# Restaurant food delivery robot

**Who needs it**
- Restaurants and canteens, buying through catering-equipment dealers. Waiters lose hours carrying dishes; the robot takes them from kitchen to table.

**What it must do**
- Carry three open trays, 10 kg each. Usable area per tray: 350 x 430 mm. Free height: 130 mm over every tray, 300 mm over one.
- Drive at 1.2 m/s fully loaded.
- Run 10 hours and recharge overnight (8 hours).
- Cross 8 mm sills both ways, and drive on 4 degree ramps, fully loaded.
- Have a touch screen centred 1.1 to 1.3 m above the floor.
- Have an emergency stop that works without software and stops the loaded robot within 1 m from full speed. A hard stop must not overturn it.
- Let staff push a dead robot aside.
- Keep spilled drinks and daily wet wiping away from the electronics.

**Size**
- At most 550 mm wide, 1,500 mm high and 45 kg.
- Turns on the spot in a 750 mm aisle.

**What it must fit**
- Our navigation kit:
  - a round scanner, 75 mm across and 46 mm high, with a level view of at least 180 degrees forward, 100 to 200 mm above the floor
  - a floor camera, 94 x 24 x 11 mm, seeing the floor from 150 mm ahead
  - a depth camera, 90 x 25 x 25 mm, looking forward and up at table edges
  - a camera with a clear view of ceiling markers

**Service**
- A dealer's technician changes the battery without disturbing the electronics.

**Business**
- 3,000 a year; factory cost at most 2,200 euros.
- We are a sheet-metal maker of catering trolleys. We have no welders and cannot paint plastics.

---

**What the floor and the load ask**

1. **Load cases.** I budget 38 kg for the robot; with 30 kg of food it is 68 kg, or 667 N. A 4 degree ramp takes 68 x 9.81 x sin 4° = 47 N, gathering speed at 0.6 m/s² takes 41 N, and rolling about 10 N. That is 98 N together. A stop from 1.2 m/s must absorb 68 x 1.2² / 2 = 49 J.

**Keeping grip with full and empty trays**

2. **Two bogies and two rear casters.** Six wheels on a rigid plate lose: a dip under a drive wheel takes away its load. Separately sprung drive wheels also lose. To press with 265 N when loaded, they would carry 71 per cent of the empty robot's 373 N. Instead, each drive wheel shares a rocking beam with a front caster. The pivot is 95 mm ahead of the axle. The trailing caster touches the floor 165 mm ahead of it, so the wheel gets 70/165 = 42 per cent of the pivot's load, and grip grows with payload. A 72 N spring on a damper adds about 25 N to each wheel. I estimate 180 N on both drive wheels empty and 265 N loaded. The 98 N then needs a friction of 98/265 = 0.37, and somewhat more on a climb, which shifts load to the rear casters; a dry floor should give that.

3. **Hub motors without gears.** Each 140 mm wheel needs 98 x 0.07 / 2 = 3.4 N m at 164 rpm. A bought 24 V, 150 W stator gives 5 N m rated and 10 peak. A geared motor would add a gearbox to the cost and drag when a dead robot is pushed. The magnet ring sits in a die-cast A380 shell on two 6002 bearings. The axle is 42CrMo4, hollow for the leads. At 3 g it sees 400 N x 34 mm / 248 mm³ = 55 MPa beside its clamp.

4. **Beams.** The beams are A380 die castings, machined only at bores, faces, threads and the axle's groove. The groove keeps the wheel square. Rubber buffers end the 5 degree swing each way.

**A base without welds**

5. **Plate and deck.** A 3 mm steel plate at 38 mm and a 2 mm steel deck at 196 mm are joined by two bent pivot brackets, two turned posts and a folded rear frame. The sheet parts are screwed, mostly into clinch nuts, because there are no welders. The pivot brackets' outer legs run up to the deck, so the front share of the uprights' load goes straight down to the bogies.

**Trays that hands can reach**

6. **Two side uprights, leaning back 8 degrees.** A column behind the trays would load each joint with 98 N x 245 mm = 24 N m and lengthen the robot. Side uprights are at most 76 mm from a tray's middle, so 7.5 N m. The lean leaves the front 275 mm of the top tray open at the sides.

7. **One extrusion.** Uprights and their heads are sawn from one 6063 profile. It has a cell for the screws and a cable channel at each edge, closed by a snapped-on ABS strip.

8. **Trays.** They are 394 x 490 mm, ribbed PC-ABS, under silicone mats. Each sits on a folded 2 mm S355 carrier. One carrier fits all levels, because its cheeks have holes for each position of the leaning uprights; this saves variants. Shims of 0.5 to 1.5 mm fill the side gap. Levels are 307, 677 and 862 mm, with a spare mount at 492.

**Seeing the room, and being seen**

9. **A slit through the front of the base.** It runs from 143 to 164 mm high and is open back to 52 mm behind the scanner's axis, giving about 200 degrees of view. The floor camera looks down 25 degrees from the slit's roof. The depth camera looks up 25 degrees through a window above it.

10. **Head and neck.** A 10.1 inch display leans back 15 degrees. A neck behind it covers the ceiling camera and holds the stop button and the release button.

11. **Shells moulded in colour.** We cannot paint plastics, so grey and white areas are separate mouldings. Outer shells are PC-ABS for knocks; the pan and top cover are ABS. The side walls lean with their mould's draw.

**Stopping without software**

12. **Resistor braking.** One stop contact cuts the coil current of the drive relay and of two brake relays. The brake relays then close the windings through resistors. Spring-applied brakes would hold on ramps, but two more brakes work against the cost aim, so this model creeps there. Each drive wheel must get one in place of its resistors, since both at once could tip the robot; the wheel moves outward to make room, and a hand lever lifts the brake when the battery is dead. To stop within 1 m down a ramp, with ballast up to 45 kg, it must give at least 75 x (1.2² / 2 + 9.81 x sin 4°) x 0.07 / 2 = 3.7 N m. A held release button frees the wheels for pushing, even with the robot switched off.

**Battery and bought parts**

13. **Battery.** 25.2 V x 24 Ah = 605 Wh; at a mean 50 W that is 12 hours. It hangs in a tray under the electronics and drops out below after four screws and one plug.

14. **Bought.** Stators, magnet rings, bearings, casters, dampers, battery, navigation kit, computer, display, speakers and switches.

**Making, at 3,000 a year**

- Laser-cut, and folded where needed: plate, deck, frames, carriers and most brackets. The pivot brackets are bent from flat bar. Bends stay open to the brake.
- Die-cast A380: beams, upright feet, motor shells and covers, with draft and cored holes.
- Injection-moulded: shells, trays, head, neck and covers, mostly with 2.5 to 2.9 mm walls.
- Compression-moulded: tyres and mats.
- Turned: posts, pins and axles; pins and axles are also ground.

**Cables**

- Motor leads leave through the axles and loop to the boards with slack for the swing.
- Seen from the front, head supply, stop and release wires climb the right upright; USB and CAN climb the left. Plug pairs at the foot let the portal come off.

**Assembly**

1. Build the motors and bogies. Fit pivot brackets and rear casters to the plate, then pin the bogies.
2. Add posts, battery lid with boards, scanner, rear panel, rear frame and deck.
3. Screw on the upright feet; lay on the sealed top cover.
4. Lower the joined uprights, plug the cables, then fit yoke, head and neck.
5. Fit shells, strips and pan; lift in the battery; close the hatch.
6. Add carriers, shims, trays and mats.

The top hatch reaches fuses and plugs once the lowest tray and its carrier are off.

**Check against the brief**

- Payload, 3 x 10 kg: designed for; tray strength to be tested.
- Tray area: met, about 388 x 484 mm inside the lips, with 72 mm corner radii. The corners of 350 x 430 mm lie √(50² + 42²) = 65 mm from the radius's centre, so they fit.
- Free height: met. 185 − 34 − 2 = 149 mm at the tightest, 334 mm over the lowest tray.
- 1.2 m/s: met. Each wheel needs 3.4 of 5 N m, and 164 rpm where 150 W at 5 N m gives 286.
- 10 hours: to be tested; 12 hours by calculation, at an estimated mean draw. The coils of both wheel brakes may add at most 605 / 10 − 50 = 10.5 W to it. Charging: 24 Ah / 5 A = 4.8 hours plus the final taper, met.
- Sills: forwards to be tested, with grip near its limit at an estimated 10 mm. Backwards missed: about 5 mm. The rear casters need wheels of at least 65 x 8 / 5 = 104 mm, which means 125 mm as sold. They take a higher bridge and a wider, longer tail to swing in, still to be fitted into the 750 mm aisle.
- Ramps: the torque is enough, 3.4 N m against 5 rated; grip to be tested, above all on wet floors.
- Screen height: met, 1,197 mm, between 1,100 and 1,300.
- Stop within 1 m: to be tested. At an estimated 93 N per m/s, 68 x 1.2 / 93 = 0.88 m. Down a 4 degree ramp it is missed without the wheel brakes. No software is involved: met.
- No overturning: to be tested. With 10 kg forward on each upper tray, I expect the rear casters to lift and a nod of 5 to 6 degrees. Heavy dishes belong low and in the middle. Waiters will load otherwise, so the uprights and trays must move back over the base, with ballast above the bogies' pivots to make up for lost grip; how far, and whether the grip still does for a ramp, has to be worked out.
- Pushing a dead robot: met with the release button, at about 10 N; without a battery, not yet. Even slowly that takes about 28 N, and 30 N on the yoke from behind tilts the empty robot, so the brakes' hand lever must free the wheels.
- Spills and wiping: seals, curbs and gasket are there; to be tested.
- Width 500 of 550 mm, height 1,345 of 1,500 mm, mass 38 of 45 kg by budget: met.
- Turning circle: met, about 640 mm in a 750 mm aisle.
- Navigation kit: met; the floor is seen from about 110 mm ahead, the scanner has its 200 degrees within the slit's 143 to 164 mm, and the head stays about 45 degrees off the ceiling camera's axis.
- Battery change: met; the boards stay in. Pack and tray are 96 mm high and the pan is 24 mm off the floor, so the robot must first be raised by at least 72 mm.
- Factory cost: not costed yet against the 2,200 euros. Gearless drive, passive suspension, one upright profile and one carrier serve it.
- No welding, no painted plastics: met.

Weak spots: after a stop it can creep down a ramp at up to 0.5 m/s. Empty, it starts to tilt at an estimated 42 N push on the yoke from the front or side, and 30 N from behind. People lean harder: the wheels must stand further apart and the plate carry ballast, to be worked out within 45 kg.

**Next**

The model that follows has none of these changes; all four steps and the tests above hold up its release.

1. Choose brakes and time a ramp stop.
2. Calculate the stance and ballast for that harder stop and for a push on the yoke, then test both.
3. Fit in the 125 mm rear casters, then try them backwards over 8 mm.
4. Cost it all.

design.py (build123d, millimetres) builds the pieces and their assembly, and ends with product, the parts list, where each made piece names the folder of its shop programs. Its other words: bodies: what moves as one, the first standing still; joins: how the copies of a body hold; joints: a tree, each at 0 in the pose drawn; stops: copies that meet at the end of a range; loops: pins that close a linkage; rolls: how it runs on the floor; springs: their two ends; order: each copy with the way it comes from, and how far; show: about six seconds of the product at work; along: threaded on before the wire is fixed; carries: the load of its use; yearly: how many are made in a year; spec: the ratings, loads, sizes and flows of such a product; drives: what moves each axis; tools: tool points with their payload; harnesses: wires and cables with their ends, holds and runs, cut to length. Part 1 of 4:

FILE: design.py
"""Restaurant delivery robot: two bogies of a hub motor and a front caster, two rear casters, a leaning portal with three trays, and a screen head."""
import math
from functools import cache

from build123d import *


TOP_SPEED, TRAY_LOAD = 1200, 10  # mm/s, kg; the controller gathers and sheds speed at 0.6 m/s2
SIDES = (1, -1)
FRONT, REAR = -1, 1
CLEAR = {3: 3.4, 4: 4.5, 5: 5.5, 6: 6.6}  # ISO 273 medium
PITCH = {3: 0.5, 4: 0.7, 5: 0.8, 6: 1, 16: 1}
CLINCH = {3: (4.2, 6.3, 1.5), 4: (5.4, 7.9, 2), 5: (6.4, 8.7, 2), 6: (8.7, 11, 4)}  # self-clinching nuts: shank, body, height
PANEL_HOLE = 16  # M16 x 1 buttons and socket
SUNK_HEAD = 2.24  # ISO 10642 head, in diameters
WALL, GAP = 2.5, 0.3  # mouldings and their seams

# Base shells. Rows: height, half width, reach to the front, reach to the rear
BASE_ROWS = [(35, 250, 276, 282), (84, 250, 272, 280), (112, 249.5, 258, 277), (140, 249, 255.5, 274), (153, 243, 253, 266), (241, 235, 243, 250)]
SKIRT_Z, RIM_Z = BASE_ROWS[0][0], BASE_ROWS[-1][0]
FULLNESS, SPANS = {FRONT: 0.84, REAR: 0.95}, 6  # of the corners in plan
SHELL_WALL, SEAM_Y, LAP, LAP_TOP = 2.9, -58, 6, 215
FINGER_ZS, FINGER_B = (62, 100, 132, 185), 5  # behind the lap
SLIT_Z, SLIT_H, SLIT_END = 143, 21, -130
RECESS_Y, RECESS_Z, RECESS_TILT = -244, 213, 25
WINDOW_W, WINDOW_H, WINDOW_UP = 68, 18, 16
WINDOW_SEAT, WINDOW_FLANGE = 1.3, 3  # flush inside, under the top cover's seal
STATUS_LENS = (22, 10, 6)
PLAQUE_W, PLAQUE_H, PLAQUE_T, PLAQUE_Z = 122, 46, 0.8, 188
BAND_Z, BAND_KNEE_Y = 154, 0
GUIDE_END, GUIDE_H, GUIDE_W = 160, 8, 7
SIGNAL_X, SIGNAL_Z, SIGNAL_W, SIGNAL_H = 90, 180, 84, 10
PORT_Y, PORT_Z, PORT_X, PORT_SCREW_X = 262, 118, 20, 46
LOW_TAB, TOP_TAB = (45, 256), (120, 208)  # screws of the shells
FLANK_SCREWS, LEDGE_X, LEDGE_Z = [(s * x, y) for s in SIDES for x, y in ((234.5, -46), (229.5, 108))], 224, 46.5
COVER_Z = 239
SEAL_T, SEAL_H, SEAL_FITTED, CURB_H = 3, 6, 2.2, 4
SCALLOPS, SCALLOP_D, SCALLOP_DEEP = [(s * 60, 190) for s in SIDES], 24, 8  # a finger gets under the hatch
PAN_Z, PAN_TUCK = 24, 5
PAN_SCREWS = [(s * x, y) for s in SIDES for x, y in ((90, -190), (90, 190), (210, -105), (180, 118))]

# Portal: x across, v fore and aft, w along the uprights
LEAN, PORTAL_Y = 8, -45
INNER_X, OUTER_X, DEPTH, EDGE = 206, 235, 92, 8
UPRIGHT_R, UPRIGHT_WALL, CELL_V = 12, 5, 29
FOOT_W, SEAM_W, HEAD_W, YOKE_W = 268, 891, 1033, 1145
YOKE_TOP = [(OUTER_X, SEAM_W), (233.2, 1076, 30), (124, YOKE_W, 14)]
YOKE_UNDER = [(INNER_X, 1020), (INNER_X, 1064, 18), (124, 1067, 40), (76, 1043, 40)]
CREASE_X, CHIN_X, CHIN = 126, 80, 10
CRADLE = [(87, 1050, 32), (123, YOKE_W - 2)]
CRADLE_LIP = 3.5
YOKE_GATE = (0, 36, YOKE_W)  # under the neck's foot
YOKE_VENT = (98, 6, 20)  # across the seam of the underside: place, width, length
BRIDGE_SCREWS = [(s * 22, w) for w in (1008, 988, 915, 881) for s in SIDES] + [(0, 988), (0, 868)]
FOOT_SCREWS = [(s * 16, w) for w in (284, 340) for s in SIDES]
HOOK_SLOT, HOOK_SLOT_W = (22, 5), 600
BRIDGE_T, BRIDGE_B, BRIDGE_W = 6, 56, 1126
BRIDGE_TIE = (112, 22)
CHANNEL_T, CHANNEL_V, YOKE_BOSS = 2, 29, 13.5
COVER_BOSSES = [(s * 92, v) for s in SIDES for v in (-15, 5)]
YOKE_SCREW = {FRONT: (140, 1088), REAR: (90, 1088)}
BRACKET_BOLTS = [(x, v) for x in (-27, 0, 27) for v in (-14, 8)]

# Trays
TRAY_W, TRAY_L, TRAY_R, BELLY = 394, 490, 72, 20
END_LIP, SIDE_LIP = (254, -4, 5), (340, -8, 11)  # length, from, to
LEVEL_0, LEVEL_PITCH = 307, 185
LEVELS = [LEVEL_0 + k * LEVEL_PITCH for k in range(4)]
TRAY_LEVELS = [LEVELS[0], LEVELS[2], LEVELS[3]]
RIB_PITCH, WELL_X = 40, 160
CARRIER_B, CARRIER_RAIL, CARRIER_T, CARRIER_V, CARRIER_DROP = 210, 28, 2, 18, 6
SHIM, SHIM_T = (52, 14), 1  # between a carrier and each upright
MAT_T, MAT_RAMP, MAT_RISE = 2, 24, 2.5  # its ends rise to the tray's lips

# Head: x across, n back from the glass, h up from the chin
HEAD_TILT, HEAD_Y, HEAD_Z = 15, -2, 1073
HEAD_B, HEAD_H, HEAD_D, HEAD_R, BEZEL_D = 187, 280, 62, 36, 6
SCREEN_W, SCREEN_H, SCREEN_UP = 136, 217, 128  # 10.1 inch, 16:10
GLASS_T, GLASS_RIM, BEZEL_BACK = 1.1, 3, 3.9
TAPE_T, TAPE_W = 0.5, 6
EYE = (52, 261)
GRILLE_N, GRILLE_UP, GRILLE_L, GRILLE_B = 32, 172, 70, 22
VENT_X, VENT_N = 42, 44
OUTLETS, OUTLET = [(s * 65, h) for s in SIDES for h in (243, 249, 255)], (22, 3)  # warm air leaves beside the neck
MIC_XS, MIC_PORT, MIC_N, MIC_SOCKET_X = range(-40, 41, 16), 3, 36, -33
BEZEL_SCREWS = [(s * 78, h) for s in SIDES for h in (104, 232)]
HEAD_BOLTS = [(s * 28, h) for s in SIDES for h in (104, 210)]
CABLE_WAY = (52, 26, 180)  # through the head's back: width, height, place
HEAD_SEAT_N, HEAD_FRAME_N, HEAD_BRACKET_T = 67, 56, 3
NECK_B, NECK_N, CROWN_B, CROWN_N, NECK_Z = 94, 132.5, 100, 146, 1305
NECK_FLARE = [(0, 4), (1, 3.8), (2.4, 1.9), (4.6, 0.6), (8, -0.2)]  # the blend at its foot: height, width
STOP_UP = 126
RELEASE_UP = 168  # held in, this button frees the wheels for pushing
NECK_SCREW = (32, STOP_UP)  # their spacers take the blow on the stop button
STOP_TRAVEL, NECK_TIE = 4, (13, 114)
SKY_EYE_Y, SKY_EYE_Z = 160, 1283
COMPUTER, COMPUTER_N, COMPUTER_UP, PROCESSOR = (120, 96), 49, 86, (48, 42, 3)
SPEAKER_X, MIC_UP, MIC_T, DISPLAY_SOCKET = 78, 270, 5.4, 70
AERIALS, AERIAL_N, AERIAL_UP, AERIAL_T = {"LTE": (1, 80, 18), "Wi-Fi": (-1, 40, 12)}, 28, 80, 0.3  # on the head's plastic flanks, between display and frame: side, length, width
RADIO, RADIO_SOCKETS = (30, 54, 58, 88), {"LTE": (50, 82), "Wi-Fi": (34, 64)}  # the computer's radio module

PLATE_Z, PLATE_T, PLATE_END = 38, 3, 264
PLATE_TOP = PLATE_Z + PLATE_T
DECK_TOP, DECK_T, DECK_X, DECK_FRONT, DECK_REAR = 196, 2, 228, -218, 232
HATCH_X, HATCH_Y, HATCH_RIM, HATCH_T = 118, (-124, 170), 15, 2  # over the boards, their fuses and their plugs
HATCH_SCREWS = [(s * (HATCH_X + 10.5), y) for s in SIDES for y in (-116, 23, 162)] + [(0, HATCH_Y[0] - 10.5), (0, HATCH_Y[1] + 10.5)]
FOAM_T, FOAM_FITTED = 2, 1.35
FOOT_TIE, PORT_TIE = (141, 22), (15, 172)
DECK_TIES = [(s * (HATCH_X + 4), y) for s in SIDES for y in (-106, 20, 136)]
PIVOT_Y, PIVOT_Z = -95, 62  # of the bogies
POST_X, POST_Y = 196, 106
POSTS = [(s * POST_X, POST_Y) for s in SIDES]
LEG_BOLTS = [(s * POST_X, PIVOT_Y + t * 11) for s in SIDES for t in SIDES]  # at the front the deck stands on the pivot brackets
POST_D, POST_L, POST_THREAD = 16, DECK_TOP - DECK_T - PLATE_TOP, 18
SOLE_X, FRAME_X, FRAME_Y = 175, 160.5, 213
DECK_BOLTS, FRAME_BOLTS, FRAME_TOPS = ([(s * SOLE_X, y) for s in SIDES for y in row] for row in ((-26,), (26, 84), (158,)))
FRAME_FEET, FRAME_TOE = [(s * 200, 190) for s in SIDES], 208
SOLE_T, TONGUE_T = 6, 14
BRIDGE_FEET = [(s * 50, y) for s in SIDES for y in (139, 241)]
LIDAR_FEET = [(s * 63, y) for s in SIDES for y in (-200, -170)]
PORT_FEET = [(s * 40, 205) for s in SIDES]
CAMERA_FEET = [(s * 38, -183) for s in SIDES]
BATTERY, BATTERY_Y, BATTERY_SOCKET = (180, 240, 89), -3, (-55, 125.5, 26)  # it drops out below, on its bay
BAY_T, BAY_ROOM, PAD, PAD_T, PAD_X = 2, 4, (15, 200, 3), 6, 78
BAY_SCREWS = [(s * 104, BATTERY_Y + t * 88) for s in SIDES for t in SIDES]
LID_Z, LID_T, LID_X, LID_Y, LID_LEG = 136, 2, 112, (-117, 143), (96, 40)  # leg: place, width
LID_TIES = [(s * (LID_X - 4), 45) for s in SIDES]
LID_SCREWS = [(s * 108, y) for s in SIDES for y in (-50, 115)]
BOARD_Z, BOARD_T, BOARD_W, BOARD_EDGE = 143, 1.6, 160, 5
BOARDS = {"Controller board": (-78, 64), "Driver board": (11, 98), "Power board": (103, 74)}  # place along y, length
BRIDGE_ROW = -1  # the driver's transistors, from the middle of their board
RESISTOR_X, RESISTOR_ROW = 21.5, 40.5  # each motor's three brake resistors, likewise
LAMP_BOARD, LAMP_PITCH, LAMP_HOLES = (84, 22), 70, 44
LIDAR_Y, LIDAR_Z, LIDAR_D, TURRET_D, LIDAR_HOLES = -182, 114, 75, 56, 40
STATUS_Y, STATUS_Z, LAMP_AHEAD = -233, 134, 4
COLLAR_X, COLLAR_FRONT, COLLAR_Z, COLLAR_LEGS = 48, -247.5, SLIT_Z - 2, (66, 54)
CAMERA, CAMERA_BACK, CAMERA_HOLES = (90, 25, 25), 10, 45
FLOOR_CAMERA, FLOOR_LENS, FLOOR_EYE_Y, FLOOR_TILT = (94, 24, 11), 6, -238, 25  # it sees the floor from 110 before the nose to 3 m
HOOD_Z, HOOD_X = 167, 56
HOOD_SCREWS = [(s * (HOOD_X + 12), y) for s in SIDES for y in (-200, -160)]

TRACK, WHEEL_D, TYRE_W = 390, 140, 44
AXLE_Z = WHEEL_D / 2
CASTER_X, CASTER_Y = 165, {FRONT: -185, REAR: 190}
CASTER_H, CASTER_D, CASTER_TRAIL, CASTER_PLATE, CASTER_HOLES = 86, 65, 20, 58, 44
CASTER_ROOM, CASTER_SHIFT = 55.5, 3  # round its swivel, and how far a front one comes back as its bogie lowers it
ROCKER_X, ROCKER_B, ROCKER_H, ROCKER_WALL = 143, 36, 22, 4  # the arm that carries the axle
ROCKER_TOP, SADDLE_Z, CASTER_PAD_TOP = PIVOT_Z + ROCKER_H / 2, 45, CASTER_H + 20
ROCKER_RAMP = (-158, -60)  # where its back falls from the caster's pad to the arm
PIVOT_B, PIN_D, BUSH_D, SWING = 50, 10, 12, 5
PIVOT_X = ROCKER_X + (PIVOT_B - ROCKER_B) / 2
FORK_GAP, FORK_T, FORK_B, CLIP_PLAY = PIVOT_B + 2.6, 5, 40, 0.8
FORK_SCREWS = [(s * 14, -s * 11) for s in SIDES]
DOWEL_D, DOWEL_HOLE, DOWELS = 4, 4.1, [(s * 14, s * 12) for s in SIDES]  # tight in the pivot bracket, free in the plate
DAMPER_Y, DAMPER_L, DAMPER_PIN = -48, 115, 6
CHEEK_MILL, FORK_SPAN = 16, (PIVOT_Y - 25, PIVOT_Y + 22)
# Faced for the bushes, the damper's pin, the axle's shoulder and the gate: way, place, from, to
CHEEKS = [(-1, ROCKER_X - ROCKER_B / 2, FORK_SPAN[0], -9), (1, ROCKER_X + ROCKER_B / 2, DAMPER_Y - 6, 9), (1, PIVOT_X + PIVOT_B / 2, *FORK_SPAN)]
SPRING_WIRE, SPRING_D, SPRING_COILS, SPRING_FREE, SPRING_FITTED = 2, 21.5, 6, 70, 50  # adds 25 N to each drive wheel; both bear 180 N empty and 265 N with 30 kg
BUFFER_D, BUFFER_H, BUFFER_STAND, BUMP_Y, REBOUND_Y = 20, 15, 80, -3, 44
BLOCK_L, BLOCK_TOP, BLOCK_SPLIT, BLOCK_HOLES = 42, 20, 1, (20, 26)
AXLE_D, AXLE_FLATS, AXLE_BORE, STATOR_SEAT = 15, 12, 7.5, 18
SHANK_D, GROOVE_W = 14.8, 14.9
JOURNAL_D, END_FLOAT = AXLE_D - 0.012, 0.3  # g6: the inner rings stand still under their load, and slide on
RIM_D, MAGNET_D, STATOR_D, STACK, STACK_MID = 120, 108.1, 95, 24, 3
STATOR_SLOTS, STATOR_HUB = 24, 2
FLATS_END = ROCKER_X + ROCKER_B / 2 - TRACK / 2
AXLE_END = FLATS_END - ROCKER_B
LEAD_SLOT = (-15.5, 1, 7)  # from, to, width
BEARING_D, BEARING_B, BEARING_IN, BEARING_OUT = 32, 9, -26, 11  # 6002; inboard faces along the axle
RING_SEAT = BEARING_D - 0.016  # N7: the outer rings turn under their load
COVER_FACE, COVER_T, COVER_D, COVER_CIRCLE = -21, 4, 123, 114

PORTAL = Location((0, PORTAL_Y, 0), (-LEAN, 0, 0))
HEAD = Location((0, HEAD_Y, HEAD_Z), (-HEAD_TILT, 0, 0))
SKY_WINDOW = Location((0, SKY_EYE_Y, NECK_Z - 2.3), (-1.5, 0, 0))
RECESS = Location((0, RECESS_Y, RECESS_Z), (90 - RECESS_TILT, 0, 0))  # z looks out of the sensor window
FLOOR_EYE = Location((0, FLOOR_EYE_Y, SLIT_Z + SLIT_H), (90 + FLOOR_TILT, 0, 0))  # z looks down out of the slit


# ---------------------------------------------------------------- sketches and features

BASED = (Align.CENTER, Align.CENTER, Align.MIN)
UP, DOWN, FORE, AFT = (0, 0, 1), (0, 0, -1), (0, -1, 0), (0, 1, 0)


def tan(degrees):
    return math.tan(math.radians(degrees))


def facing(point, way):
    """A place whose z looks that way."""
    return Plane(point, x_dir=(0, 1, 0) if way[0] else (1, 0, 0), z_dir=way).location


def spot(frame, *point):
    return tuple((frame * Pos(*point)).position)


def grid(across, along, at=(0, 0)):
    return [(at[0] + s * across / 2, at[1] + t * along / 2) for s in SIDES for t in SIDES]


def upright_y(z):
    return PORTAL_Y + z * tan(LEAN)


def both_sides(half):
    return [*half, *((-p[0], *p[1:]) for p in reversed(half))]


def oblong(u0, u1, v0, v1, radius=0):
    return [(u0, v0, radius), (u1, v0, radius), (u1, v1, radius), (u0, v1, radius)]


def turning(corners):
    return math.copysign(1, sum(a[0] * b[1] - a[1] * b[0] for a, b in zip(corners, [*corners[1:], corners[0]])))


def shifted(before, corner, after, by):
    """The corner after both its sides have moved to their left."""
    a, b = ((Vector(*q[:2]) - Vector(*p[:2])).normalized() for p, q in ((before, corner), (corner, after)))
    move = Vector(-a.Y - b.Y, a.X + b.X) * (by / (1 + a.dot(b)))
    radius = max(corner[2] - by * math.copysign(1, a.cross(b).Z), 0.4) if corner[2:] and corner[2] else 0
    return corner[0] + move.X, corner[1] + move.Y, radius


def inset(corners, by):
    return [shifted(corners[k - 1], p, corners[(k + 1) % len(corners)], by * turning(corners)) for k, p in enumerate(corners)]


def outline(corners):
    """A face through corners (u, v) or (u, v, radius)."""
    with BuildSketch() as sketch:
        Polygon(*(p[:2] for p in corners[::int(turning(corners))]), align=None)
        for radius in sorted({p[2] for p in corners if p[2:] and p[2]}):
            fillet([sketch.vertices().sort_by_distance((*p[:2], 0))[0] for p in corners if p[2:] and p[2] == radius], radius)
    return sketch.sketch


def prism(plane, corners, start, end):
    with BuildPart() as body:
        with BuildSketch(plane.offset(start)):
            add(outline(corners))
        extrude(amount=end - start)
    return body.part


def drafted(plane, corners, start, end, draft):
    """The outline at start, drawn in by the draft angle on its way to end."""
    with BuildPart() as body:
        for level, shape in ((start, corners), (end, inset(corners, abs(end - start) * tan(draft)))):
            with BuildSketch(plane.offset(level)):
                add(outline(shape))
        loft(ruled=True)
    return body.part


def turned(profile):
    """A body of revolution about z through corners (r, z) or (r, z, radius)."""
    with BuildPart() as body:
        with BuildSketch(Plane.XZ):
            add(outline(profile))
        revolve(axis=Axis.Z)
    return body.part


@cache
def peg(d, start, end, draft=0):
    """A boss, pin or hole along z, d across at start."""
    return turned([(0, start), (d / 2, start), (d / 2 - abs(end - start) * tan(draft), end), (0, end)])


def folded(plane, line, t, start, end, radius=None):
    """Sheet of thickness t, bent along the corners of its middle line."""
    ends = [tuple(2 * p - q for p, q in zip(a, b)) for a, b in ((line[0], line[1]), (line[-1], line[-2]))]
    path = [ends[0], line[0], *((*p, (radius or t) + t / 2) for p in line[1:-1]), line[-1], ends[1]]
    left, right = ([shifted(*path[k:k + 3], s * t / 2) for k in range(len(line))] for s in SIDES)
    return prism(plane, left + right[::-1], start, end)


def pattern(feature, places, mode=Mode.ADD):
    """Repeats a feature in the part that is being built."""
    add([(p if isinstance(p, Location) else Pos(*p)) * feature for p in places], mode=mode)


def cut(*features):
    add(list(features), mode=Mode.SUBTRACT)


def drill(places, d, depth, above=1):
    """Through holes, or cored ones, along each place's -z."""
    pattern(peg(d, above, -depth), places, Mode.SUBTRACT)


def tap_blind(places, d, depth):
    """Tapped holes that end in the drill's point."""
    pattern(turned([(0, 1), (d / 2, 1), (d / 2, -depth), (0, -depth - 0.3 * d)]), places, Mode.SUBTRACT)


def countersink(places, d, depth):
    head, hole = SUNK_HEAD * d / 2, CLEAR[d] / 2
    pattern(turned([(0, 1), (head + 1, 1), (hole, hole - head), (hole, -depth), (0, -depth)]), places, Mode.SUBTRACT)


def slot(length, width, start, end, draft=0):
    """An oblong with round ends, along x."""
    with BuildPart() as body:
        for level, less in ((start, 0), (end, 2 * abs(end - start) * tan(draft))):
            with BuildSketch(Plane.XY.offset(level)):
                SlotOverall(length - less, width - less)
        loft(ruled=True)
    return body.part


# ---------------------------------------------------------------- base shells

def base_row(z):
    low, high = next((a, b) for a, b in zip(BASE_ROWS, BASE_ROWS[1:]) if z <= b[0])
    return tuple(a + (b - a) * (z - low[0]) / (high[0] - low[0]) for a, b in zip(low, high))


def base_plan(row, ends, wall, past=0):
    """The base's outline at one row, for its front, its rear or both. It is widest at the seam and leaves it with draft."""
    half, seam = row[1] - wall, SEAM_Y - past
    edges = [Edge.make_line((-half, seam), (half, seam))] if len(ends) == 1 else []
    for end in ends:
        tip = end * (row[2 if end == FRONT else 3] - wall)
        run = FULLNESS[end] * (tip - seam)
        for s in SIDES:
            quarter = Edge.make_bezier((s * half, seam), (s * (half - abs(run) * tan(0.6)), seam + run), (s * FULLNESS[end] * half, tip), (0, tip))
            edges += [quarter.trim(k / SPANS, (k + 1) / SPANS) for k in range(SPANS)]
    return Face(Wire(edges))


@cache
def base_body(end, wall=0):
    """The front or rear of the base as one solid, less a wall. The rear runs on under the lap, and up into the uprights."""
    rows = list(BASE_ROWS)
    if end == REAR:
        rows.append((FOOT_W + 12, OUTER_X + 0.5, *rows[-1][2:]))
    elif not wall:
        rows[-1:] = [base_row(RIM_Z - 2), (RIM_Z, *(size - 1.5 for size in rows[-1][1:]))]
    with BuildPart() as body:
        loft([Pos(0, 0, row[0]) * base_plan(row, [end], wall, LAP * (end == REAR)) for row in rows], ruled=True)
    return body.part


def across(corners):
    """A side outline (y, z), through the whole robot."""
    return prism(Plane.YZ, corners, -350, 350)


def lidar_slit(wall=0):
    mouth, lean = -400, tan(0.6)
    low, high = ([(y, z + s * (y + base_row(SLIT_Z)[2]) * lean, r) for y, r in ((mouth, 0), (SLIT_END, 7))] for z, s in ((SLIT_Z, 1), (SLIT_Z + SLIT_H, -1)))
    return across(inset(low + high[::-1], -wall))


def sensor_recess(wall=0):
    return RECESS * drafted(Plane.XY, inset(both_sides([(49, 1, 4), (69, 45, 4)]), -0.45 * wall), -wall, 20, -42)


def notch_outline():
    return both_sides([(COLLAR_X, COLLAR_FRONT, 5), (COLLAR_X + 2, SLIT_END + 10)])


def lidar_notch():
    """Lets the slit's floor and roof pass the lidar and the floor camera. The collar and the camera's hood close it."""
    return prism(Plane.XY, notch_outline(), SLIT_Z - 6, HOOD_Z)


def shell_tabs(end, screw, z, lower, upper):
    """Two forked, tapered tabs that slide under their screws. Lower and upper are where along y their faces bear."""
    (x, y), root, draft = screw, 285, 0.55
    section = oblong(-13, 13, z - (root - lower) * tan(draft), z + SHELL_WALL + (root - upper) * tan(draft))
    with BuildPart() as tabs:
        pattern(drafted(Plane.XZ, section, -end * root, -end * (y - 7), draft), [(s * x, 0, 0) for s in SIDES])
        add(base_body(end, SHELL_WALL / 2), mode=Mode.INTERSECT)
        pattern(slot(24 + CLEAR[4], CLEAR[4], -1, 4), [Location((s * x, end * (y - 12), z), 90) for s in SIDES], Mode.SUBTRACT)
    return tabs.part


def lap_finger(s, z):
    """A rib whose end, with a lead-in, holds the rear shell's lip against the lap."""
    wall = base_row(z)[1] - SHELL_WALL
    with BuildPart() as finger:
        add(drafted(Plane.XZ, oblong(s * (wall - FINGER_B), s * 260, z - 0.7, z + 0.7), 1 - SEAM_Y, 200, -0.55))
        cut(prism(Plane.XY, [(s * (wall - 2.5), SEAM_Y), (s * (wall + 1), SEAM_Y), (s * (wall + 1), SEAM_Y - 5)], z - 2, z + 2))
    return finger.part


def make_front_shell():
    with BuildPart() as room:
        add(base_body(FRONT, SHELL_WALL))
        cut(lidar_slit(WALL), sensor_recess(WALL))
        cut(*(lap_finger(s, z) for s in SIDES for z in FINGER_ZS))
    with BuildPart() as rebate:
        add(base_body(FRONT, 1.4))
        cut(base_body(FRONT, SHELL_WALL + 0.2))
        add(across(oblong(SEAM_Y - LAP - GAP, 0, 0, LAP_TOP + GAP)), mode=Mode.INTERSECT)
    with BuildPart() as shell:
        add(base_body(FRONT))
        cut(lidar_slit(), sensor_recess())
        cut(room.part)
        cut(rebate.part)
        cut(lidar_notch(), sensor_opening())
        cut(sensor_opening(-2 * (WINDOW_FLANGE + GAP), end=-WINDOW_SEAT))
        add(shell_tabs(FRONT, LOW_TAB, SKIRT_Z, 286, PLATE_END))
        add(shell_tabs(FRONT, TOP_TAB, DECK_TOP, -DECK_FRONT, TOP_TAB[1] + 4))
    return shell.part


def sensor_opening(play=0, start=-WALL - 1, end=1):
    """The window's outline, drawn along the mould's pull."""
    with BuildPart() as opening:
        for level in (start, end):
            with BuildSketch(Plane(RECESS * Pos(0, WINDOW_UP - level * tan(RECESS_TILT), level))):
                SlotOverall(WINDOW_W - play, WINDOW_H - play)
        loft(ruled=True)
    return opening.part


def make_sensor_window():
    with BuildPart() as window:
        add(sensor_opening(GAP, -WINDOW_SEAT, -GAP))
        add(sensor_opening(-2 * WINDOW_FLANGE, -WALL, -WINDOW_SEAT))  # bonding flange
    return window.part


def collar_legs():
    return grid(*COLLAR_LEGS, (0, LIDAR_Y))


def status_lamps():
    return [(s * LAMP_PITCH / 2, STATUS_Y - LAMP_AHEAD, SLIT_Z - 0.6) for s in SIDES]


def make_lidar_collar():
    """The slit's floor and back wall round the lidar. It drains forward, and a sleeve keeps spills from the turret's foot."""
    rise, bore = (base_row(SLIT_Z)[2] + SLIT_END) * tan(0.6), TURRET_D + 2
    front, floor = -base_row(SLIT_Z)[2], COLLAR_Z
    with BuildPart() as collar:
        add(across([(front, SLIT_Z), (SLIT_END, SLIT_Z + rise, 2), (SLIT_END + 0.3, HOOD_Z - GAP), (SLIT_END + WALL - 0.3, HOOD_Z - GAP), (SLIT_END + WALL, floor), (front, floor)]))
        add(drafted(Plane.XY, inset(notch_outline(), GAP), floor, HOOD_Z, 0.6), mode=Mode.INTERSECT)
        pattern(peg(bore + 3.6, SLIT_Z, SLIT_Z + 4.5, 1), [(0, LIDAR_Y)])
        pattern(peg(bore, floor - 1, SLIT_Z + 5, 1), [(0, LIDAR_Y)], Mode.SUBTRACT)
        pattern(peg(6.2, LIDAR_Z, floor + 1, -0.6), collar_legs())
        pattern(peg(2.4, LIDAR_Z, LIDAR_Z + 9, 0.6), collar_legs(), Mode.SUBTRACT)
        pattern(slot(STATUS_LENS[0] + 0.4, STATUS_LENS[1] + 0.4, 0, 3), status_lamps(), Mode.SUBTRACT)
        pattern(slot(STATUS_LENS[0] - 4, STATUS_LENS[1] - 4, -3, 1), status_lamps(), Mode.SUBTRACT)
    return collar.part


def make_status_lens():
    with BuildPart() as lens:
        with BuildSketch():
            SlotOverall(*STATUS_LENS[:2])
        extrude(amount=STATUS_LENS[2])
    return lens.part


def plaque_place():
    low, high = base_row(PLAQUE_Z - 10), base_row(PLAQUE_Z + 10)
    return Location((0, -base_row(PLAQUE_Z)[2], PLAQUE_Z), (90 - math.degrees(math.atan2(low[2] - high[2], 20)), 0, 0))


def make_plaque():
    with BuildPart() as plaque:
        with BuildSketch():
            RectangleRounded(PLAQUE_W, PLAQUE_H, 1.5)
        extrude(amount=PLAQUE_T)
    return plaque.part


def band_edge(drop=0):
    """The seam between white and grey, seen from the side, lowered by drop."""
    line = [(BAND_KNEE_Y - 130 * tan(35), BAND_Z + 130), (BAND_KNEE_Y, BAND_Z, 18), (400, BAND_Z), (400, BAND_Z + 130)]
    return inset(line, -drop)


def band_outline():
    """The white band from the side, with its tongue and the stub of the upright."""
    front, rear = ([spot(PORTAL, 0, s * DEPTH / 2, w)[1:] for w in (100, FOOT_W - GAP)] for s in (FRONT, REAR))
    heel = upright_y(RIM_Z + 1) + DEPTH / 2 / math.cos(math.radians(LEAN))
    return [front[0], (400, 100), (400, RIM_Z + 1 - (400 - heel) * tan(0.6)), (heel, RIM_Z + 1, 12), rear[1], front[1]]


def signal_places():
    return [Location((s * SIGNAL_X, base_row(SIGNAL_Z)[3] - 6, SIGNAL_Z), -4 * s) * facing((0, 0, 0), AFT) for s in SIDES]


def band_relief():
    """Lets the stubs pass the uprights."""
    return prism(Plane.XY, both_sides([(OUTER_X - 2.9, -40), (OUTER_X - 4, 60)]), FOOT_W - 12, FOOT_W + 10)


def make_rear_band():
    with BuildPart() as rebate:
        add(base_body(REAR, 1.4))
        cut(across(band_edge(-LAP - GAP)))
    with BuildPart() as room:
        add(base_body(REAR, SHELL_WALL))
        pattern(slot(SIGNAL_W + 11, SIGNAL_H + 11, -WALL, 12, -6), signal_places(), Mode.SUBTRACT)
    with BuildPart() as band:
        add(base_body(REAR))
        cut(room.part)
        add(across(band_outline()), mode=Mode.INTERSECT)
        add(across(band_edge()), mode=Mode.INTERSECT)
        cut(rebate.part)
        cut(across(oblong(-100, SEAM_Y + GAP, 100, 300)), band_relief())
        pattern(slot(SIGNAL_W + 6, SIGNAL_H + 6, 0, 12, -6), signal_places(), Mode.SUBTRACT)
        pattern(slot(SIGNAL_W, SIGNAL_H, -4, 1), signal_places(), Mode.SUBTRACT)
        add(shell_tabs(REAR, TOP_TAB, DECK_TOP, DECK_REAR - 3 * DECK_T, TOP_TAB[1] + 4))
    return band.part


def make_signal_lens():
    with BuildPart() as lens:
        with BuildSketch():
            SlotOverall(SIGNAL_W + 5.5, SIGNAL_H + 5.5)
        extrude(amount=3)
    return lens.part


def port_recess(wall=0):
    return facing((0, PORT_Y, PORT_Z), AFT) * drafted(Plane.XY, inset(oblong(-55, 55, -16, 16, 8), -wall), -wall, 20, -10)


def under_ledge(rise=0):
    """All that lies under the ledges of the rear shell's flanks; they climb with the mould's draft."""
    z = LEDGE_Z + rise
    return across([(-100, 0), (300, 0), (300, z + (300 - SEAM_Y) * tan(0.6)), (-100, z - (100 + SEAM_Y) * tan(0.6))])


def between_ledges():
    return drafted(Plane.XZ, oblong(-LEDGE_X, LEDGE_X, -50, 100), -SEAM_Y, -300, 0.6)


def flank_ledges():
    """Each stiffens a flank, is screwed to the plate, roofs the light strip, and gives the light guide a second rib to be glued to."""
    with BuildPart() as ledges:
        with BuildSketch(Plane.XY.offset(SKIRT_Z + GUIDE_H)):
            add(base_plan(BASE_ROWS[0], [REAR], GUIDE_W - 1, LAP))
            add(base_plan(BASE_ROWS[0], [REAR], GUIDE_W + 1, LAP), mode=Mode.SUBTRACT)
            add(outline(oblong(-300, 300, SEAM_Y, GUIDE_END - 10)), mode=Mode.INTERSECT)
        extrude(amount=10)
        add(under_ledge(WALL) - under_ledge())
        pattern(peg(8, PLATE_TOP, LEDGE_Z + 6, -1), FLANK_SCREWS)
        add(under_ledge(WALL), mode=Mode.INTERSECT)
        add(base_body(REAR, SHELL_WALL - 0.5), mode=Mode.INTERSECT)
        cut(between_ledges(), across(oblong(-100, SEAM_Y + 2, 0, 100)))
        pattern(peg(3.3, PLATE_TOP, LEDGE_Z + 6, 0.6), FLANK_SCREWS, Mode.SUBTRACT)
    return ledges.part


def make_rear_shell():
    with BuildPart() as room:
        add(base_body(REAR, SHELL_WALL))
        cut(port_recess(SHELL_WALL))
    with BuildPart() as step:  # leaves a lip under the front shell and the band
        add([across(oblong(-100, SEAM_Y + GAP, 0, 300)), across(band_edge(GAP))])
        cut(base_body(REAR, 1.6) & across(oblong(-100, 300, 0, LAP_TOP)))
    with BuildPart() as shell:
        add(base_body(REAR))
        cut(port_recess())
        cut(room.part)
        cut(across(band_edge(-LAP)), across([(-100, 0), (GUIDE_END, 0), (GUIDE_END, SKIRT_Z + GUIDE_H), (-100, SKIRT_Z + GUIDE_H)]))
        cut(step.part)
        add(shell_tabs(REAR, LOW_TAB, SKIRT_Z, 286, PLATE_END))
        add(flank_ledges())
        drill([facing((s * PORT_X, PORT_Y, PORT_Z), AFT) for s in SIDES], 21, 4)
        drill([facing((s * PORT_SCREW_X, PORT_Y, PORT_Z), AFT) for s in SIDES], CLEAR[4], 4)
    return shell.part


def make_light_guide():
    with BuildPart() as guide:
        with BuildSketch():
            add(base_plan(BASE_ROWS[0], [REAR], 0.5, LAP))
            add(base_plan(BASE_ROWS[0], [REAR], 0.5 + GUIDE_W, LAP), mode=Mode.SUBTRACT)
            add(outline(oblong(0, 300, SEAM_Y + 1, GUIDE_END - 0.5)), mode=Mode.INTERSECT)
        extrude(amount=GUIDE_H)
    return guide.part


def base_slab(levels, past=0):
    """A loft through the whole outline; each level is a height, the row that it follows, and how far inside."""
    with BuildPart() as slab:
        loft([Pos(0, 0, z) * base_plan(row, [FRONT, REAR], wall, past) for z, row, wall in levels], ruled=True)
    return slab.part


@cache
def top_cover_body(wall=0):
    """The cover with the lip that carries its seal all round."""
    with BuildPart() as body:
        add(base_slab([(z, base_row(z), SHELL_WALL + SEAL_FITTED + wall) for z in (COVER_Z - 8, COVER_Z - max(wall, 0))], LAP / 4))
        cut(sensor_recess(WALL + SEAL_FITTED + wall))
    return body.part


def make_cover_seal():
    with BuildPart() as seal:  # the shells squeeze it by a quarter
        add(top_cover_body(-SEAL_T))
        add(slab(600, 600, COVER_Z - SEAL_H, COVER_Z), mode=Mode.INTERSECT)
        cut(top_cover_body())
    return seal.part


def foot_openings(more=0):
    """For the tongue of each upright's foot, and the cables behind it."""
    foot = upright_y(COVER_Z)
    return [inset(oblong(s * (INNER_X - 0.5), s * (INNER_X + UPRIGHT_WALL + TONGUE_T + 0.6), foot - 32, foot + 42, 1.5), -more) for s in SIDES]


def hatch_outline(more=0):
    return inset(oblong(-HATCH_X, HATCH_X, *HATCH_Y, 12), -more)


def make_hatch():
    with BuildPart() as hatch:
        with BuildSketch():
            add(outline(hatch_outline(HATCH_RIM)))
            with Locations(*HATCH_SCREWS):
                Circle(1.9, mode=Mode.SUBTRACT)
        extrude(amount=HATCH_T)
    return hatch.part


def gasket_outlines():
    return hatch_outline(5.5), hatch_outline(0.5)


def make_hatch_gasket():
    outer, inner = gasket_outlines()
    with BuildPart() as gasket:
        with BuildSketch():
            add(outline(outer))
            add(outline(inner), mode=Mode.SUBTRACT)
        extrude(amount=FOAM_T)
    return gasket.part


def scallop(wall=0):
    r, floor = SCALLOP_D / 2 + wall, COVER_Z - SCALLOP_DEEP - wall
    return turned([(0, floor), (r - 1.5, floor, 3 + wall), (r, COVER_Z + 1 - wall), (0, COVER_Z + 1 - wall)])


def make_top_cover():
    wells = [(x, y, DECK_TOP + SHELL_WALL) for x, y in grid(2 * TOP_TAB[0], 2 * TOP_TAB[1])]
    deep, under, land, rib = COVER_Z - wells[0][2], COVER_Z - WALL + 0.5, COVER_Z - HATCH_T, 152
    ledges = ((HATCH_RIM + 0.5, land), (6, land - FOAM_FITTED))  # for the hatch and its gasket
    with BuildPart() as cover:
        add(top_cover_body())
        cut(top_cover_body(WALL))
        add([drafted(Plane.XY, curb, COVER_Z - 1, COVER_Z + CURB_H, 1) for curb in foot_openings(1.6)])  # curbs under the foot covers
        cut(*(drafted(Plane.XY, opening, COVER_Z + CURB_H, COVER_Z - 4, -1) for opening in foot_openings()))
        pattern(drafted(Plane.XY, oblong(-0.8, 0.8, -185, 217), under, under - 8, 1), [(s * rib, 0, 0) for s in SIDES])  # ribs, and legs on the deck
        pattern(drafted(Plane.XY, oblong(-rib, rib, -0.8, 0.8), under, under - 8, 1), [(0, y, 0) for y in (-165, 212)])
        pattern(peg(9, under, DECK_TOP, 0.6) - peg(5.2, under, DECK_TOP, -0.6), grid(2 * rib, 156))
        add([prism(Plane.XY, hatch_outline(more + 2), z - WALL, under) for more, z in ledges])
        pattern(peg(6.2, land - 1, land - 10, 0.6), HATCH_SCREWS)  # blind, and outside the gasket
        pattern(scallop(2), SCALLOPS)
        cut(*(prism(Plane.XY, hatch_outline(more), z, COVER_Z + 1) for more, z in (*ledges, (0, 0))))
        pattern(scallop(), SCALLOPS, Mode.SUBTRACT)
        pattern(peg(2.4, land, land - 8.3, 0.6), HATCH_SCREWS, Mode.SUBTRACT)
        pattern(peg(13, 0, deep - 1, -1), wells)
        pattern(peg(9, WALL, deep + 1, -1), wells, Mode.SUBTRACT)
        pattern(peg(12.4, deep - 0.8, deep + 1), wells, Mode.SUBTRACT)
        drill(wells, 5, 1, 4)
    return cover.part


def pan_body(wall=0):
    return base_slab([(PAN_Z + wall, BASE_ROWS[0], PAN_TUCK + 0.7 * wall), (SKIRT_Z - 0.5, BASE_ROWS[0], 1.5 + wall)])


def wheel_openings(start, end, reach):
    wheel, room = prism(Plane.XY, oblong(-29, 29, -reach, reach, 8), start, end), 2 * CASTER_ROOM
    return [opening for s in SIDES for opening in (Pos(s * TRACK / 2, 0) * wheel, Pos(s * CASTER_X, CASTER_Y[REAR]) * peg(room, start, end),
                                                   Location((s * CASTER_X, CASTER_Y[FRONT] + CASTER_SHIFT / 2), 90) * slot(room + CASTER_SHIFT, room, start, end))]


def make_bottom_pan():
    wells = [(x, y, PLATE_Z) for x, y in PAN_SCREWS]
    with BuildPart() as pan:
        add(pan_body())
        cut(pan_body(WALL))
        cut(*wheel_openings(PAN_Z - 1, PAN_Z + WALL, 68))
        cut(prism(Plane.XY, both_sides([(97, -130, 8), (97, -110, 6), (115, -110, 8), (115, 104, 8), (97, 104, 6), (97, 136, 20)]), PAN_Z - 1, PAN_Z + WALL))  # for the battery
        pattern(peg(15, 0, PAN_Z + 1 - PLATE_Z, -3), wells)
        pattern(peg(10.5, -WALL, PAN_Z - 1 - PLATE_Z, -3), wells, Mode.SUBTRACT)
        drill(wells, 5, 4)
    return pan.part


# ---------------------------------------------------------------- uprights, yoke and trays

def fore_and_aft(half):
    return [*half, *((p[0], -p[1], *p[2:]) for p in reversed(half))]


def upright_section():
    """The extrusion's outline and its cell for the screws. The cable channel in each nose is open toward the strip."""
    nose, shoulder, back = DEPTH / 2 - 1, OUTER_X - EDGE - GAP, OUTER_X - 4
    channel = [(back, 39, 0.5), (shoulder - 2, 39, 1), (shoulder - 4, nose - 3, 1), (INNER_X + 3, nose - 3, 9), (INNER_X + 3, CELL_V + 2, 1), (back, CELL_V + 2, 0.5)]
    outer = fore_and_aft([(INNER_X, nose, UPRIGHT_R), (shoulder, nose, 0.5), (shoulder, 41.2), (shoulder + 2.1, 41.2), (shoulder + 2.1, 42), (back, 42, 1.5), *channel])
    return outer, oblong(INNER_X + UPRIGHT_WALL, back - WALL, -CELL_V, CELL_V, 0.5)


def inner_face(points):
    return [facing((INNER_X, v, w), (-1, 0, 0)) for v, w in points]


def carrier_screws(levels):
    return [(s * CARRIER_V, (z - CARRIER_DROP) / math.cos(math.radians(LEAN))) for z in levels for s in SIDES]


def extrusion(start, end):
    outer, cell = upright_section()
    with BuildPart() as bar:
        with BuildSketch(Plane.XY.offset(start)):
            add(outline(outer))
            add(outline(cell), mode=Mode.SUBTRACT)
        extrude(amount=end - start)
        countersink(inner_face(p for p in BRIDGE_SCREWS if start < p[1] < end), 4, UPRIGHT_WALL + 1)
    return bar.part


def make_upright():
    with BuildPart() as upright:
        add(extrusion(FOOT_W, SEAM_W - GAP))
        countersink(inner_face(FOOT_SCREWS), 6, UPRIGHT_WALL + 1)
        drill(inner_face(carrier_screws(LEVELS)), 5, UPRIGHT_WALL + 1)
        pattern(slot(*HOOK_SLOT, 1, -UPRIGHT_WALL - 1), inner_face([(0, HOOK_SLOT_W)]), Mode.SUBTRACT)
    return upright.part


def make_upright_head():
    with BuildPart() as head:
        add(extrusion(SEAM_W, HEAD_W - GAP))
    return head.part


def strip_section():
    edge, side = OUTER_X - EDGE, DEPTH / 2
    return fore_and_aft([(OUTER_X, side, 4), (edge, side, 0.4), (edge, 42.2), (edge + 1.2, 41.4), (edge + 1.7, 41.4), (edge + 1.7, side - 2, 0.4), (OUTER_X - 2, side - 2, 2),
                         (OUTER_X - 2, 31), (OUTER_X - 3.9, 30.8), (OUTER_X - 3.9, 29.6), (OUTER_X - 2, 29.4)])


def make_upright_strip():
    with BuildPart() as strip:
        with BuildSketch(Plane.XY.offset(FOOT_W)):
            add(outline(strip_section()))
        extrude(amount=SEAM_W - GAP - FOOT_W)
    return strip.part


def foot_cover_body(wall=0):
    """The collar that flares from the upright into the top cover."""
    back, nose = OUTER_X - 5.9, DEPTH / 2 - 1
    section = lambda flare: inset(fore_and_aft([(INNER_X - flare, nose + flare / 2, UPRIGHT_R + flare / 2), (back, nose + flare / 2, 3)]), wall)
    with BuildPart() as body:
        for plane, flare in ((Plane((0, upright_y(COVER_Z), COVER_Z)), 14), (Plane(PORTAL * Pos(0, 0, FOOT_W - 13)), 0.5), (Plane(PORTAL * Pos(0, 0, FOOT_W - wall)), 0)):
            with BuildSketch(plane):
                add(outline(inset(section(flare), -0.02 * (FOOT_W - plane.origin.Z))))
        loft(ruled=True)
    return body.part


def make_foot_cover_right():
    tongue = INNER_X + UPRIGHT_WALL
    with BuildPart() as cover:
        add(foot_cover_body())
        cut(foot_cover_body(2))
        for play, *span in ((0.15, GAP - CELL_V, CELL_V), (2.2, CELL_V + 1.5, 38.5)):  # for the foot's tongue, and for the cables with their plugs
            cut(PORTAL * prism(Plane.XY, oblong(tongue - play, tongue + TONGUE_T + play, *span), FOOT_W - 3, FOOT_W + 1))
    return cover.part


def make_foot_cover_left():
    with BuildPart() as cover:
        add(make_foot_cover_right())
        mirror(about=Plane.YZ, mode=Mode.REPLACE)
    return cover.part


def through_yoke(corners, start=-120, end=120):
    """A front outline (x, w), from one v to another."""
    return prism(Plane.XZ, corners, -end, -start)


def yoke_outline(wall=0):
    return inset(both_sides([(2 * YOKE_TOP[0][0] - YOKE_TOP[1][0], 2 * SEAM_W - YOKE_TOP[1][1]), *YOKE_TOP[1:]]), wall)


def beyond_yoke(end, wall=0, chin=0):
    """All that lies before the yoke's front or behind its rear face; both lean in for draft."""
    face = end * (DEPTH / 2 - wall)
    half = [(300, end * 200), (300, face), *([(CREASE_X, face, 20), (CHIN_X, face + end * chin, 40)] if chin else [])]
    return Location((0, 0, SEAM_W), (end * 0.55, 0, 0)) * prism(Plane.XY, both_sides(half), -300, 400)


def long_edges(part, end, keep):
    """The edges of the faces that look to the front or the rear, where they meet the faces that run fore and aft."""
    looks = lambda f: f.normal_at().Y * end
    flank = {e for f in part.faces() if abs(looks(f)) < 0.2 for e in f.edges()}
    return [e for f in part.faces() if looks(f) > 0.9 for e in f.edges() if e in flank and keep(e.center())]


@cache
def yoke_cover_body(wall=0):
    with BuildPart() as body:
        add(through_yoke(yoke_outline(wall)))
        cut(beyond_yoke(FRONT, wall), beyond_yoke(REAR, wall), through_yoke(oblong(-300, 300, 0, SEAM_W)))
        fillet([e for end in (FRONT, REAR) for e in long_edges(body.part, end, lambda c: c.Z > SEAM_W + 1)], 4 - wall)
    return body.part


def cradle(wall, top=0):
    """The scoop that the head lies in, grown by a wall."""
    (x0, w0, radius), (x1, w1) = CRADLE
    less = CRADLE_LIP * (1 - wall / WALL)
    shape = inset(both_sides([(x0, w0, radius), (x1 + (top + less) * (x1 - x0) / (w1 - w0), w1 + top + less)]), less)
    with BuildPart() as scoop:
        add(through_yoke(shape, -130, 0))
        split(bisect_by=Plane(PORTAL.inverse() * HEAD * facing((0, HEAD_D + 0.5 + wall, 0), FORE)))
    return scoop.part


def make_yoke_cover():
    bosses = [(x, v, BRIDGE_W) for x, v in COVER_BOSSES]
    with BuildPart() as bib:
        add(cradle(WALL))
        cut(beyond_yoke(FRONT, -0.5, CHIN))
    with BuildPart() as cover:
        add(yoke_cover_body())
        cut(yoke_cover_body(WALL))
        cut(through_yoke(yoke_outline(EDGE)))
        cut(through_yoke(oblong(EDGE - OUTER_X, OUTER_X - EDGE, SEAM_W + 5, HEAD_W)))
        add(bib.part)
        cut(cradle(0, 20))
        cut(prism(Plane.XY, oblong(-42, 42, -31.5, 31, 3), YOKE_W - WALL - 0.1, YOKE_W + 1))  # under the neck
        pattern(peg(8, 0, YOKE_W - BRIDGE_W - 1, -0.6), bosses)
        pattern(peg(3.3, -1, YOKE_W - BRIDGE_W - WALL, 0.6), bosses, Mode.SUBTRACT)
    return cover.part


@cache
def yoke_shell_body(end, wall=0):
    under = inset(both_sides([(250, 1170), (250, YOKE_UNDER[0][1]), *YOKE_UNDER]), wall)
    with BuildPart() as body:
        add(drafted(Plane.XZ, under, 0, -end * 70, 0.6))
        cut(beyond_yoke(end, GAP + wall, CHIN * (end == FRONT)))
        fillet(long_edges(body.part, end, lambda c: abs(c.X) < 215 and c.Z < 1100), UPRIGHT_R - wall)
    return body.part


def yoke_shell_outline(end):
    """What the white cover and its cradle leave free."""
    with BuildPart() as field:
        add(through_yoke(yoke_outline(EDGE + GAP)))
        cut(through_yoke(oblong(-300, 300, 0, HEAD_W)))
        if end == FRONT:
            (x0, w0, radius), (x1, w1) = CRADLE
            cut(through_yoke(inset(both_sides([(x0, w0, radius), (2 * x1 - x0, 2 * w1 - w0)]), -GAP)))
    return field.part


def yoke_screws(end):
    x, w = YOKE_SCREW[end]
    return [facing((s * x, end * CHANNEL_V, w), (0, end, 0)) for s in SIDES]


def yoke_vents(end):
    x, width, length = YOKE_VENT
    notch = both_sides([(width / 2, -end), (width / 2 - 0.3, end * length / 2, 2)])
    return [Pos(s * x, 0) * prism(Plane.XY, notch, HEAD_W, HEAD_W + 35) for s in SIDES]


def yoke_shell(end):
    with BuildPart() as shell:
        add(yoke_shell_body(end))
        cut(yoke_shell_body(end, WALL))
        add(yoke_shell_outline(end), mode=Mode.INTERSECT)
        cut(*yoke_vents(end))
    return shell.part

def make_yoke_front():
    with BuildPart() as shell:
        add(yoke_shell(FRONT))
        pattern(peg(8, 0, YOKE_BOSS, -0.6), yoke_screws(FRONT))
        pattern(peg(3.3, -1, YOKE_BOSS - 1.5, 0.6), yoke_screws(FRONT), Mode.SUBTRACT)
    return shell.part


def make_yoke_rear():
    with BuildPart() as shell:
        add(yoke_shell(REAR))
        pattern(peg(13, 0, YOKE_BOSS, -1), yoke_screws(REAR))
        pattern(peg(9, WALL, YOKE_BOSS + 5, -1), yoke_screws(REAR), Mode.SUBTRACT)
        drill(yoke_screws(REAR), CLEAR[4], 1, 4)
    return shell.part


def tray_wells():
    return [(x, y, -BELLY) for x, y in tray_screws()]


def tray_lips(more=0):
    """The four lips in plan, each with its heights."""
    end, side = END_LIP[0] / 2 + more, SIDE_LIP[0] / 2 + more
    return [lip for s in SIDES for lip in ((oblong(-end, end, s * (TRAY_L / 2 - WALL - more), s * (TRAY_L / 2 + 9 * more)), END_LIP[1:]),
                                           (oblong(s * (TRAY_W / 2 - WALL - more), s * (TRAY_W / 2 + 9 * more), -side, side), SIDE_LIP[1:]))]


def make_tray():
    half_w, half_l = TRAY_W / 2 - 2, TRAY_L / 2 - 2
    with BuildPart() as ribs:
        pattern(drafted(Plane.XY, oblong(-0.85, 0.85, -half_l, half_l), -1, -BELLY, 0.55), [(k * RIB_PITCH, 0, 0) for k in range(-4, 5)])
        pattern(drafted(Plane.XY, oblong(-half_w, half_w, -0.85, 0.85), -1, -BELLY, 0.55), [(0, y, 0) for s in SIDES for y in (s * 30, s * tray_screws()[0][1], s * 145, s * 190, s * 222)])
        add(across([(-half_l, 0), (-half_l, -4), (-135, -BELLY), (135, -BELLY), (half_l, -4), (half_l, 0)]), mode=Mode.INTERSECT)
        add(prism(Plane.XZ, both_sides([(half_w, 0), (half_w, -6), (WELL_X + 8, -BELLY)]), -250, 250), mode=Mode.INTERSECT)
        add(drafted(Plane.XY, inset(oblong(-half_w, half_w, -half_l, half_l, TRAY_R + 6), 0.2), 0, -BELLY - 1, 1), mode=Mode.INTERSECT)
    with BuildPart() as tray:
        with BuildSketch():
            RectangleRounded(2 * half_w, 2 * half_l, TRAY_R - 2)
        extrude(amount=-WALL)
        add([drafted(Plane.XY, plan, -WALL, z, 1) for plan, heights in tray_lips() for z in heights])
        add(ribs.part)
        pattern(peg(12.6, 0, BELLY - 1, -1), tray_wells())
        pattern(peg(8.6, WALL, BELLY + 1, -1), tray_wells(), Mode.SUBTRACT)
        drill(tray_wells(), 5, 1, 4)
    return tray.part


def make_mat():
    with BuildPart() as mat:
        with BuildSketch(Plane.XY.offset(END_LIP[1])):
            RectangleRounded(TRAY_W, TRAY_L, TRAY_R)
        extrude(amount=MAT_T + MAT_RISE + 1 - END_LIP[1])
        cut(across(both_sides([(TRAY_L / 2 + MAT_RAMP, MAT_T + 2 * MAT_RISE), (TRAY_L / 2 - MAT_RAMP, MAT_T, 120)])))
        rim = [f for f in mat.faces() if abs(f.normal_at().Z) < 0.1]
        fillet([e for f in mat.faces() if f.normal_at().Z > 0.9 for e in f.edges() if any(e in side.edges() for side in rim)], 1.5)
        with BuildSketch():  # the corners hang over the tray's edge
            RectangleRounded(TRAY_W - 3.4, TRAY_L - 3.4, TRAY_R - 1.7)
        extrude(amount=END_LIP[1], mode=Mode.SUBTRACT)
        cut(*(prism(Plane.XY, plan, -10, 10) for plan, _ in tray_lips(0.5)))
    return mat.part


# ---------------------------------------------------------------- head and neck

def head_outline(wall=0):
    return inset(oblong(-HEAD_B / 2, HEAD_B / 2, 0, HEAD_H, HEAD_R), wall)


def head_layer(corners, start, end, draft=0):
    """An outline (x, h) from one depth to another."""
    return drafted(Plane.XZ, corners, -start, -end, draft) if draft else prism(Plane.XZ, corners, -end, -start)


def on_head(points, n, way=AFT):
    return [facing((x, n, h), way) for x, h in points]


def screen_outline(more=0):
    return oblong(-SCREEN_W / 2 - more, SCREEN_W / 2 + more, SCREEN_UP - SCREEN_H / 2 - more, SCREEN_UP + SCREEN_H / 2 + more, 2)


def eye_screws():
    return [(EYE[0] + s * 11, EYE[1] - 3) for s in SIDES]


def make_bezel():
    with BuildPart() as bezel:
        add(head_layer(head_outline(), BEZEL_D, 0, 2))
        fillet(bezel.edges().group_by(Axis.Y)[0], 1.8)
        cut(head_layer(head_outline(GLASS_RIM - GAP), -1, GLASS_T + TAPE_T))
        cut(head_layer(head_outline(WALL), BEZEL_D, BEZEL_BACK, 2))
        add(head_layer(head_outline(1.4), BEZEL_D, BEZEL_D + 2) - head_layer(head_outline(WALL), BEZEL_D, BEZEL_D + 2))  # lip
        cut(head_layer(screen_outline(), 0, BEZEL_D))
        drill(on_head([EYE], BEZEL_BACK), 7, 3)
        pattern(peg(6, 10, -0.5, -0.6), on_head(BEZEL_SCREWS, BEZEL_BACK))
        pattern(peg(2.4, 11, 0, 0.6), on_head(BEZEL_SCREWS, BEZEL_BACK), Mode.SUBTRACT)
        pattern(peg(4.8, 6, -0.5, -0.6), on_head(eye_screws(), BEZEL_BACK))
        pattern(peg(1.8, 7, 0, 0.6), on_head(eye_screws(), BEZEL_BACK), Mode.SUBTRACT)
    return bezel.part


def tape_outlines():
    return head_outline(GLASS_RIM + 0.5), head_outline(GLASS_RIM + 0.5 + TAPE_W)


def make_glass_tape():
    outer, inner = tape_outlines()
    with BuildPart() as tape:  # lets the bezel grow under the glass
        with BuildSketch():
            add(outline(outer))
            add(outline(inner), mode=Mode.SUBTRACT)
        extrude(amount=TAPE_T)
    return tape.part


@cache
def housing_body(wall=0):
    with BuildPart() as body:
        add(head_layer(head_outline(wall), BEZEL_D, HEAD_D - wall, 1.5))
        fillet(body.edges().group_by(Axis.Y)[-1], 8 - wall)
    return body.part


def grille_places():
    """On the head's sides, at the floor of the grille's seat; x runs along the grille."""
    x = HEAD_B / 2 - (GRILLE_N - BEZEL_D) * tan(1.5) - 1.2
    return [Plane((s * x, GRILLE_N, GRILLE_UP), x_dir=UP, z_dir=(s, tan(1.5), 0)).location for s in SIDES]


def aerial_place(s):
    """On the inside of a flank; x runs up the head, z looks inward."""
    return Plane((s * (HEAD_B / 2 - WALL - (AERIAL_N - BEZEL_D) * tan(1.5)), AERIAL_N, AERIAL_UP), x_dir=UP, z_dir=(-s, -tan(1.5), 0)).location


def housing_openings():
    """What the mould's four slides form: both grille seats, the microphone ports and the vents."""
    seat = slot(GRILLE_L + 0.4, GRILLE_B + 0.4, 0, 3) + slot(GRILLE_L - 4, GRILLE_B - 4, -1.3, 0)
    return {"+X": [grille_places()[0] * seat], "-X": [grille_places()[1] * seat],
            "+Z": [Pos(x, MIC_N, HEAD_H) * peg(MIC_PORT, -3.6, 2) for x in MIC_XS],
            "-Z": [Pos(s * VENT_X, VENT_N, 0) * slot(28, 7, -2, 3.8) for s in SIDES]}


def make_head_housing():
    wells, (way_w, way_h, way_up) = on_head(BEZEL_SCREWS, BEZEL_BACK + 10), CABLE_WAY
    with BuildPart() as housing:
        add(housing_body())
        cut(housing_body(WALL))
        cut(head_layer(head_outline(1.2), BEZEL_D - 1, BEZEL_D + 2.3))
        pattern(peg(10, 0, HEAD_D - BEZEL_BACK - 11.5, -0.6), wells)
        pattern(peg(6.6, WALL, HEAD_D, -0.6), wells, Mode.SUBTRACT)
        drill(wells, 3.3, 1, 4)
        for s, length, width in AERIALS.values():  # two ribs that each aerial is laid against
            x = aerial_place(s).position.X
            pattern(head_layer(oblong(x - s * 1.5, x + s * 0.3, -0.5, 0.5), AERIAL_N + width / 2 + 0.2, HEAD_D - 5, -0.6), [(0, 0, AERIAL_UP + t * length / 3) for t in SIDES])
        pattern(peg(9, HEAD_SEAT_N, HEAD_D - 1, -2), on_head(HEAD_BOLTS, 0))
        pattern(peg(9, HEAD_FRAME_N, HEAD_D - 1, -2), on_head(HEAD_BOLTS, 0))
        drill(on_head(HEAD_BOLTS, HEAD_SEAT_N), CLEAR[4], 12)
        pattern(slot(way_w, way_h, -WALL - 1, 1), on_head([(0, way_up)], HEAD_D), Mode.SUBTRACT)
        pattern(slot(*OUTLET, -WALL - 1, 1), on_head(OUTLETS, HEAD_D), Mode.SUBTRACT)
        cut(*(opening for group in housing_openings().values() for opening in group))
    return housing.part


def make_microphone_gasket():
    with BuildPart() as gasket:  # each microphone hears its own port only
        with BuildSketch():
            Rectangle(92, 11)
            with Locations(*((x, 0) for x in MIC_XS)):
                Circle(MIC_PORT / 2 + 1, mode=Mode.SUBTRACT)
        extrude(amount=FOAM_T)
    return gasket.part


def make_speaker_grille():
    straight = GRILLE_L - GRILLE_B
    with BuildPart() as grille:
        with BuildSketch():
            SlotOverall(GRILLE_L, GRILLE_B)
            for k in range(-2, 3):  # a chevron parts the straight slots from the rings at each end
                with Locations((0, 3.5 * k)):
                    SlotOverall(straight - 16 + 4 * abs(k), 1.6, mode=Mode.SUBTRACT)
            for s in SIDES:
                for radius, half in ((3.5, 145), (7, 102)):
                    SlotArc(CenterArc((s * straight / 2, 0), radius, 90 - s * 90 - half, 2 * half, mode=Mode.PRIVATE), 1.6, mode=Mode.SUBTRACT)
        extrude(amount=1.4)
    return grille.part


def on_yoke(n):
    """Where a depth behind the head's face meets the yoke's top, as (y, z)."""
    low, high = (spot(PORTAL.inverse() * HEAD, 0, n, h)[2] for h in (0, 100))
    return spot(HEAD, 0, n, 100 * (YOKE_W + GAP - low) / (high - low))[1:]


def neck_limit():
    """What the head's back and the yoke's top leave free."""
    return across([spot(HEAD, 0, HEAD_D + 0.5, 400)[1:], on_yoke(HEAD_D + 0.5), on_yoke(300), spot(HEAD, 0, 300, 400)[1:]])
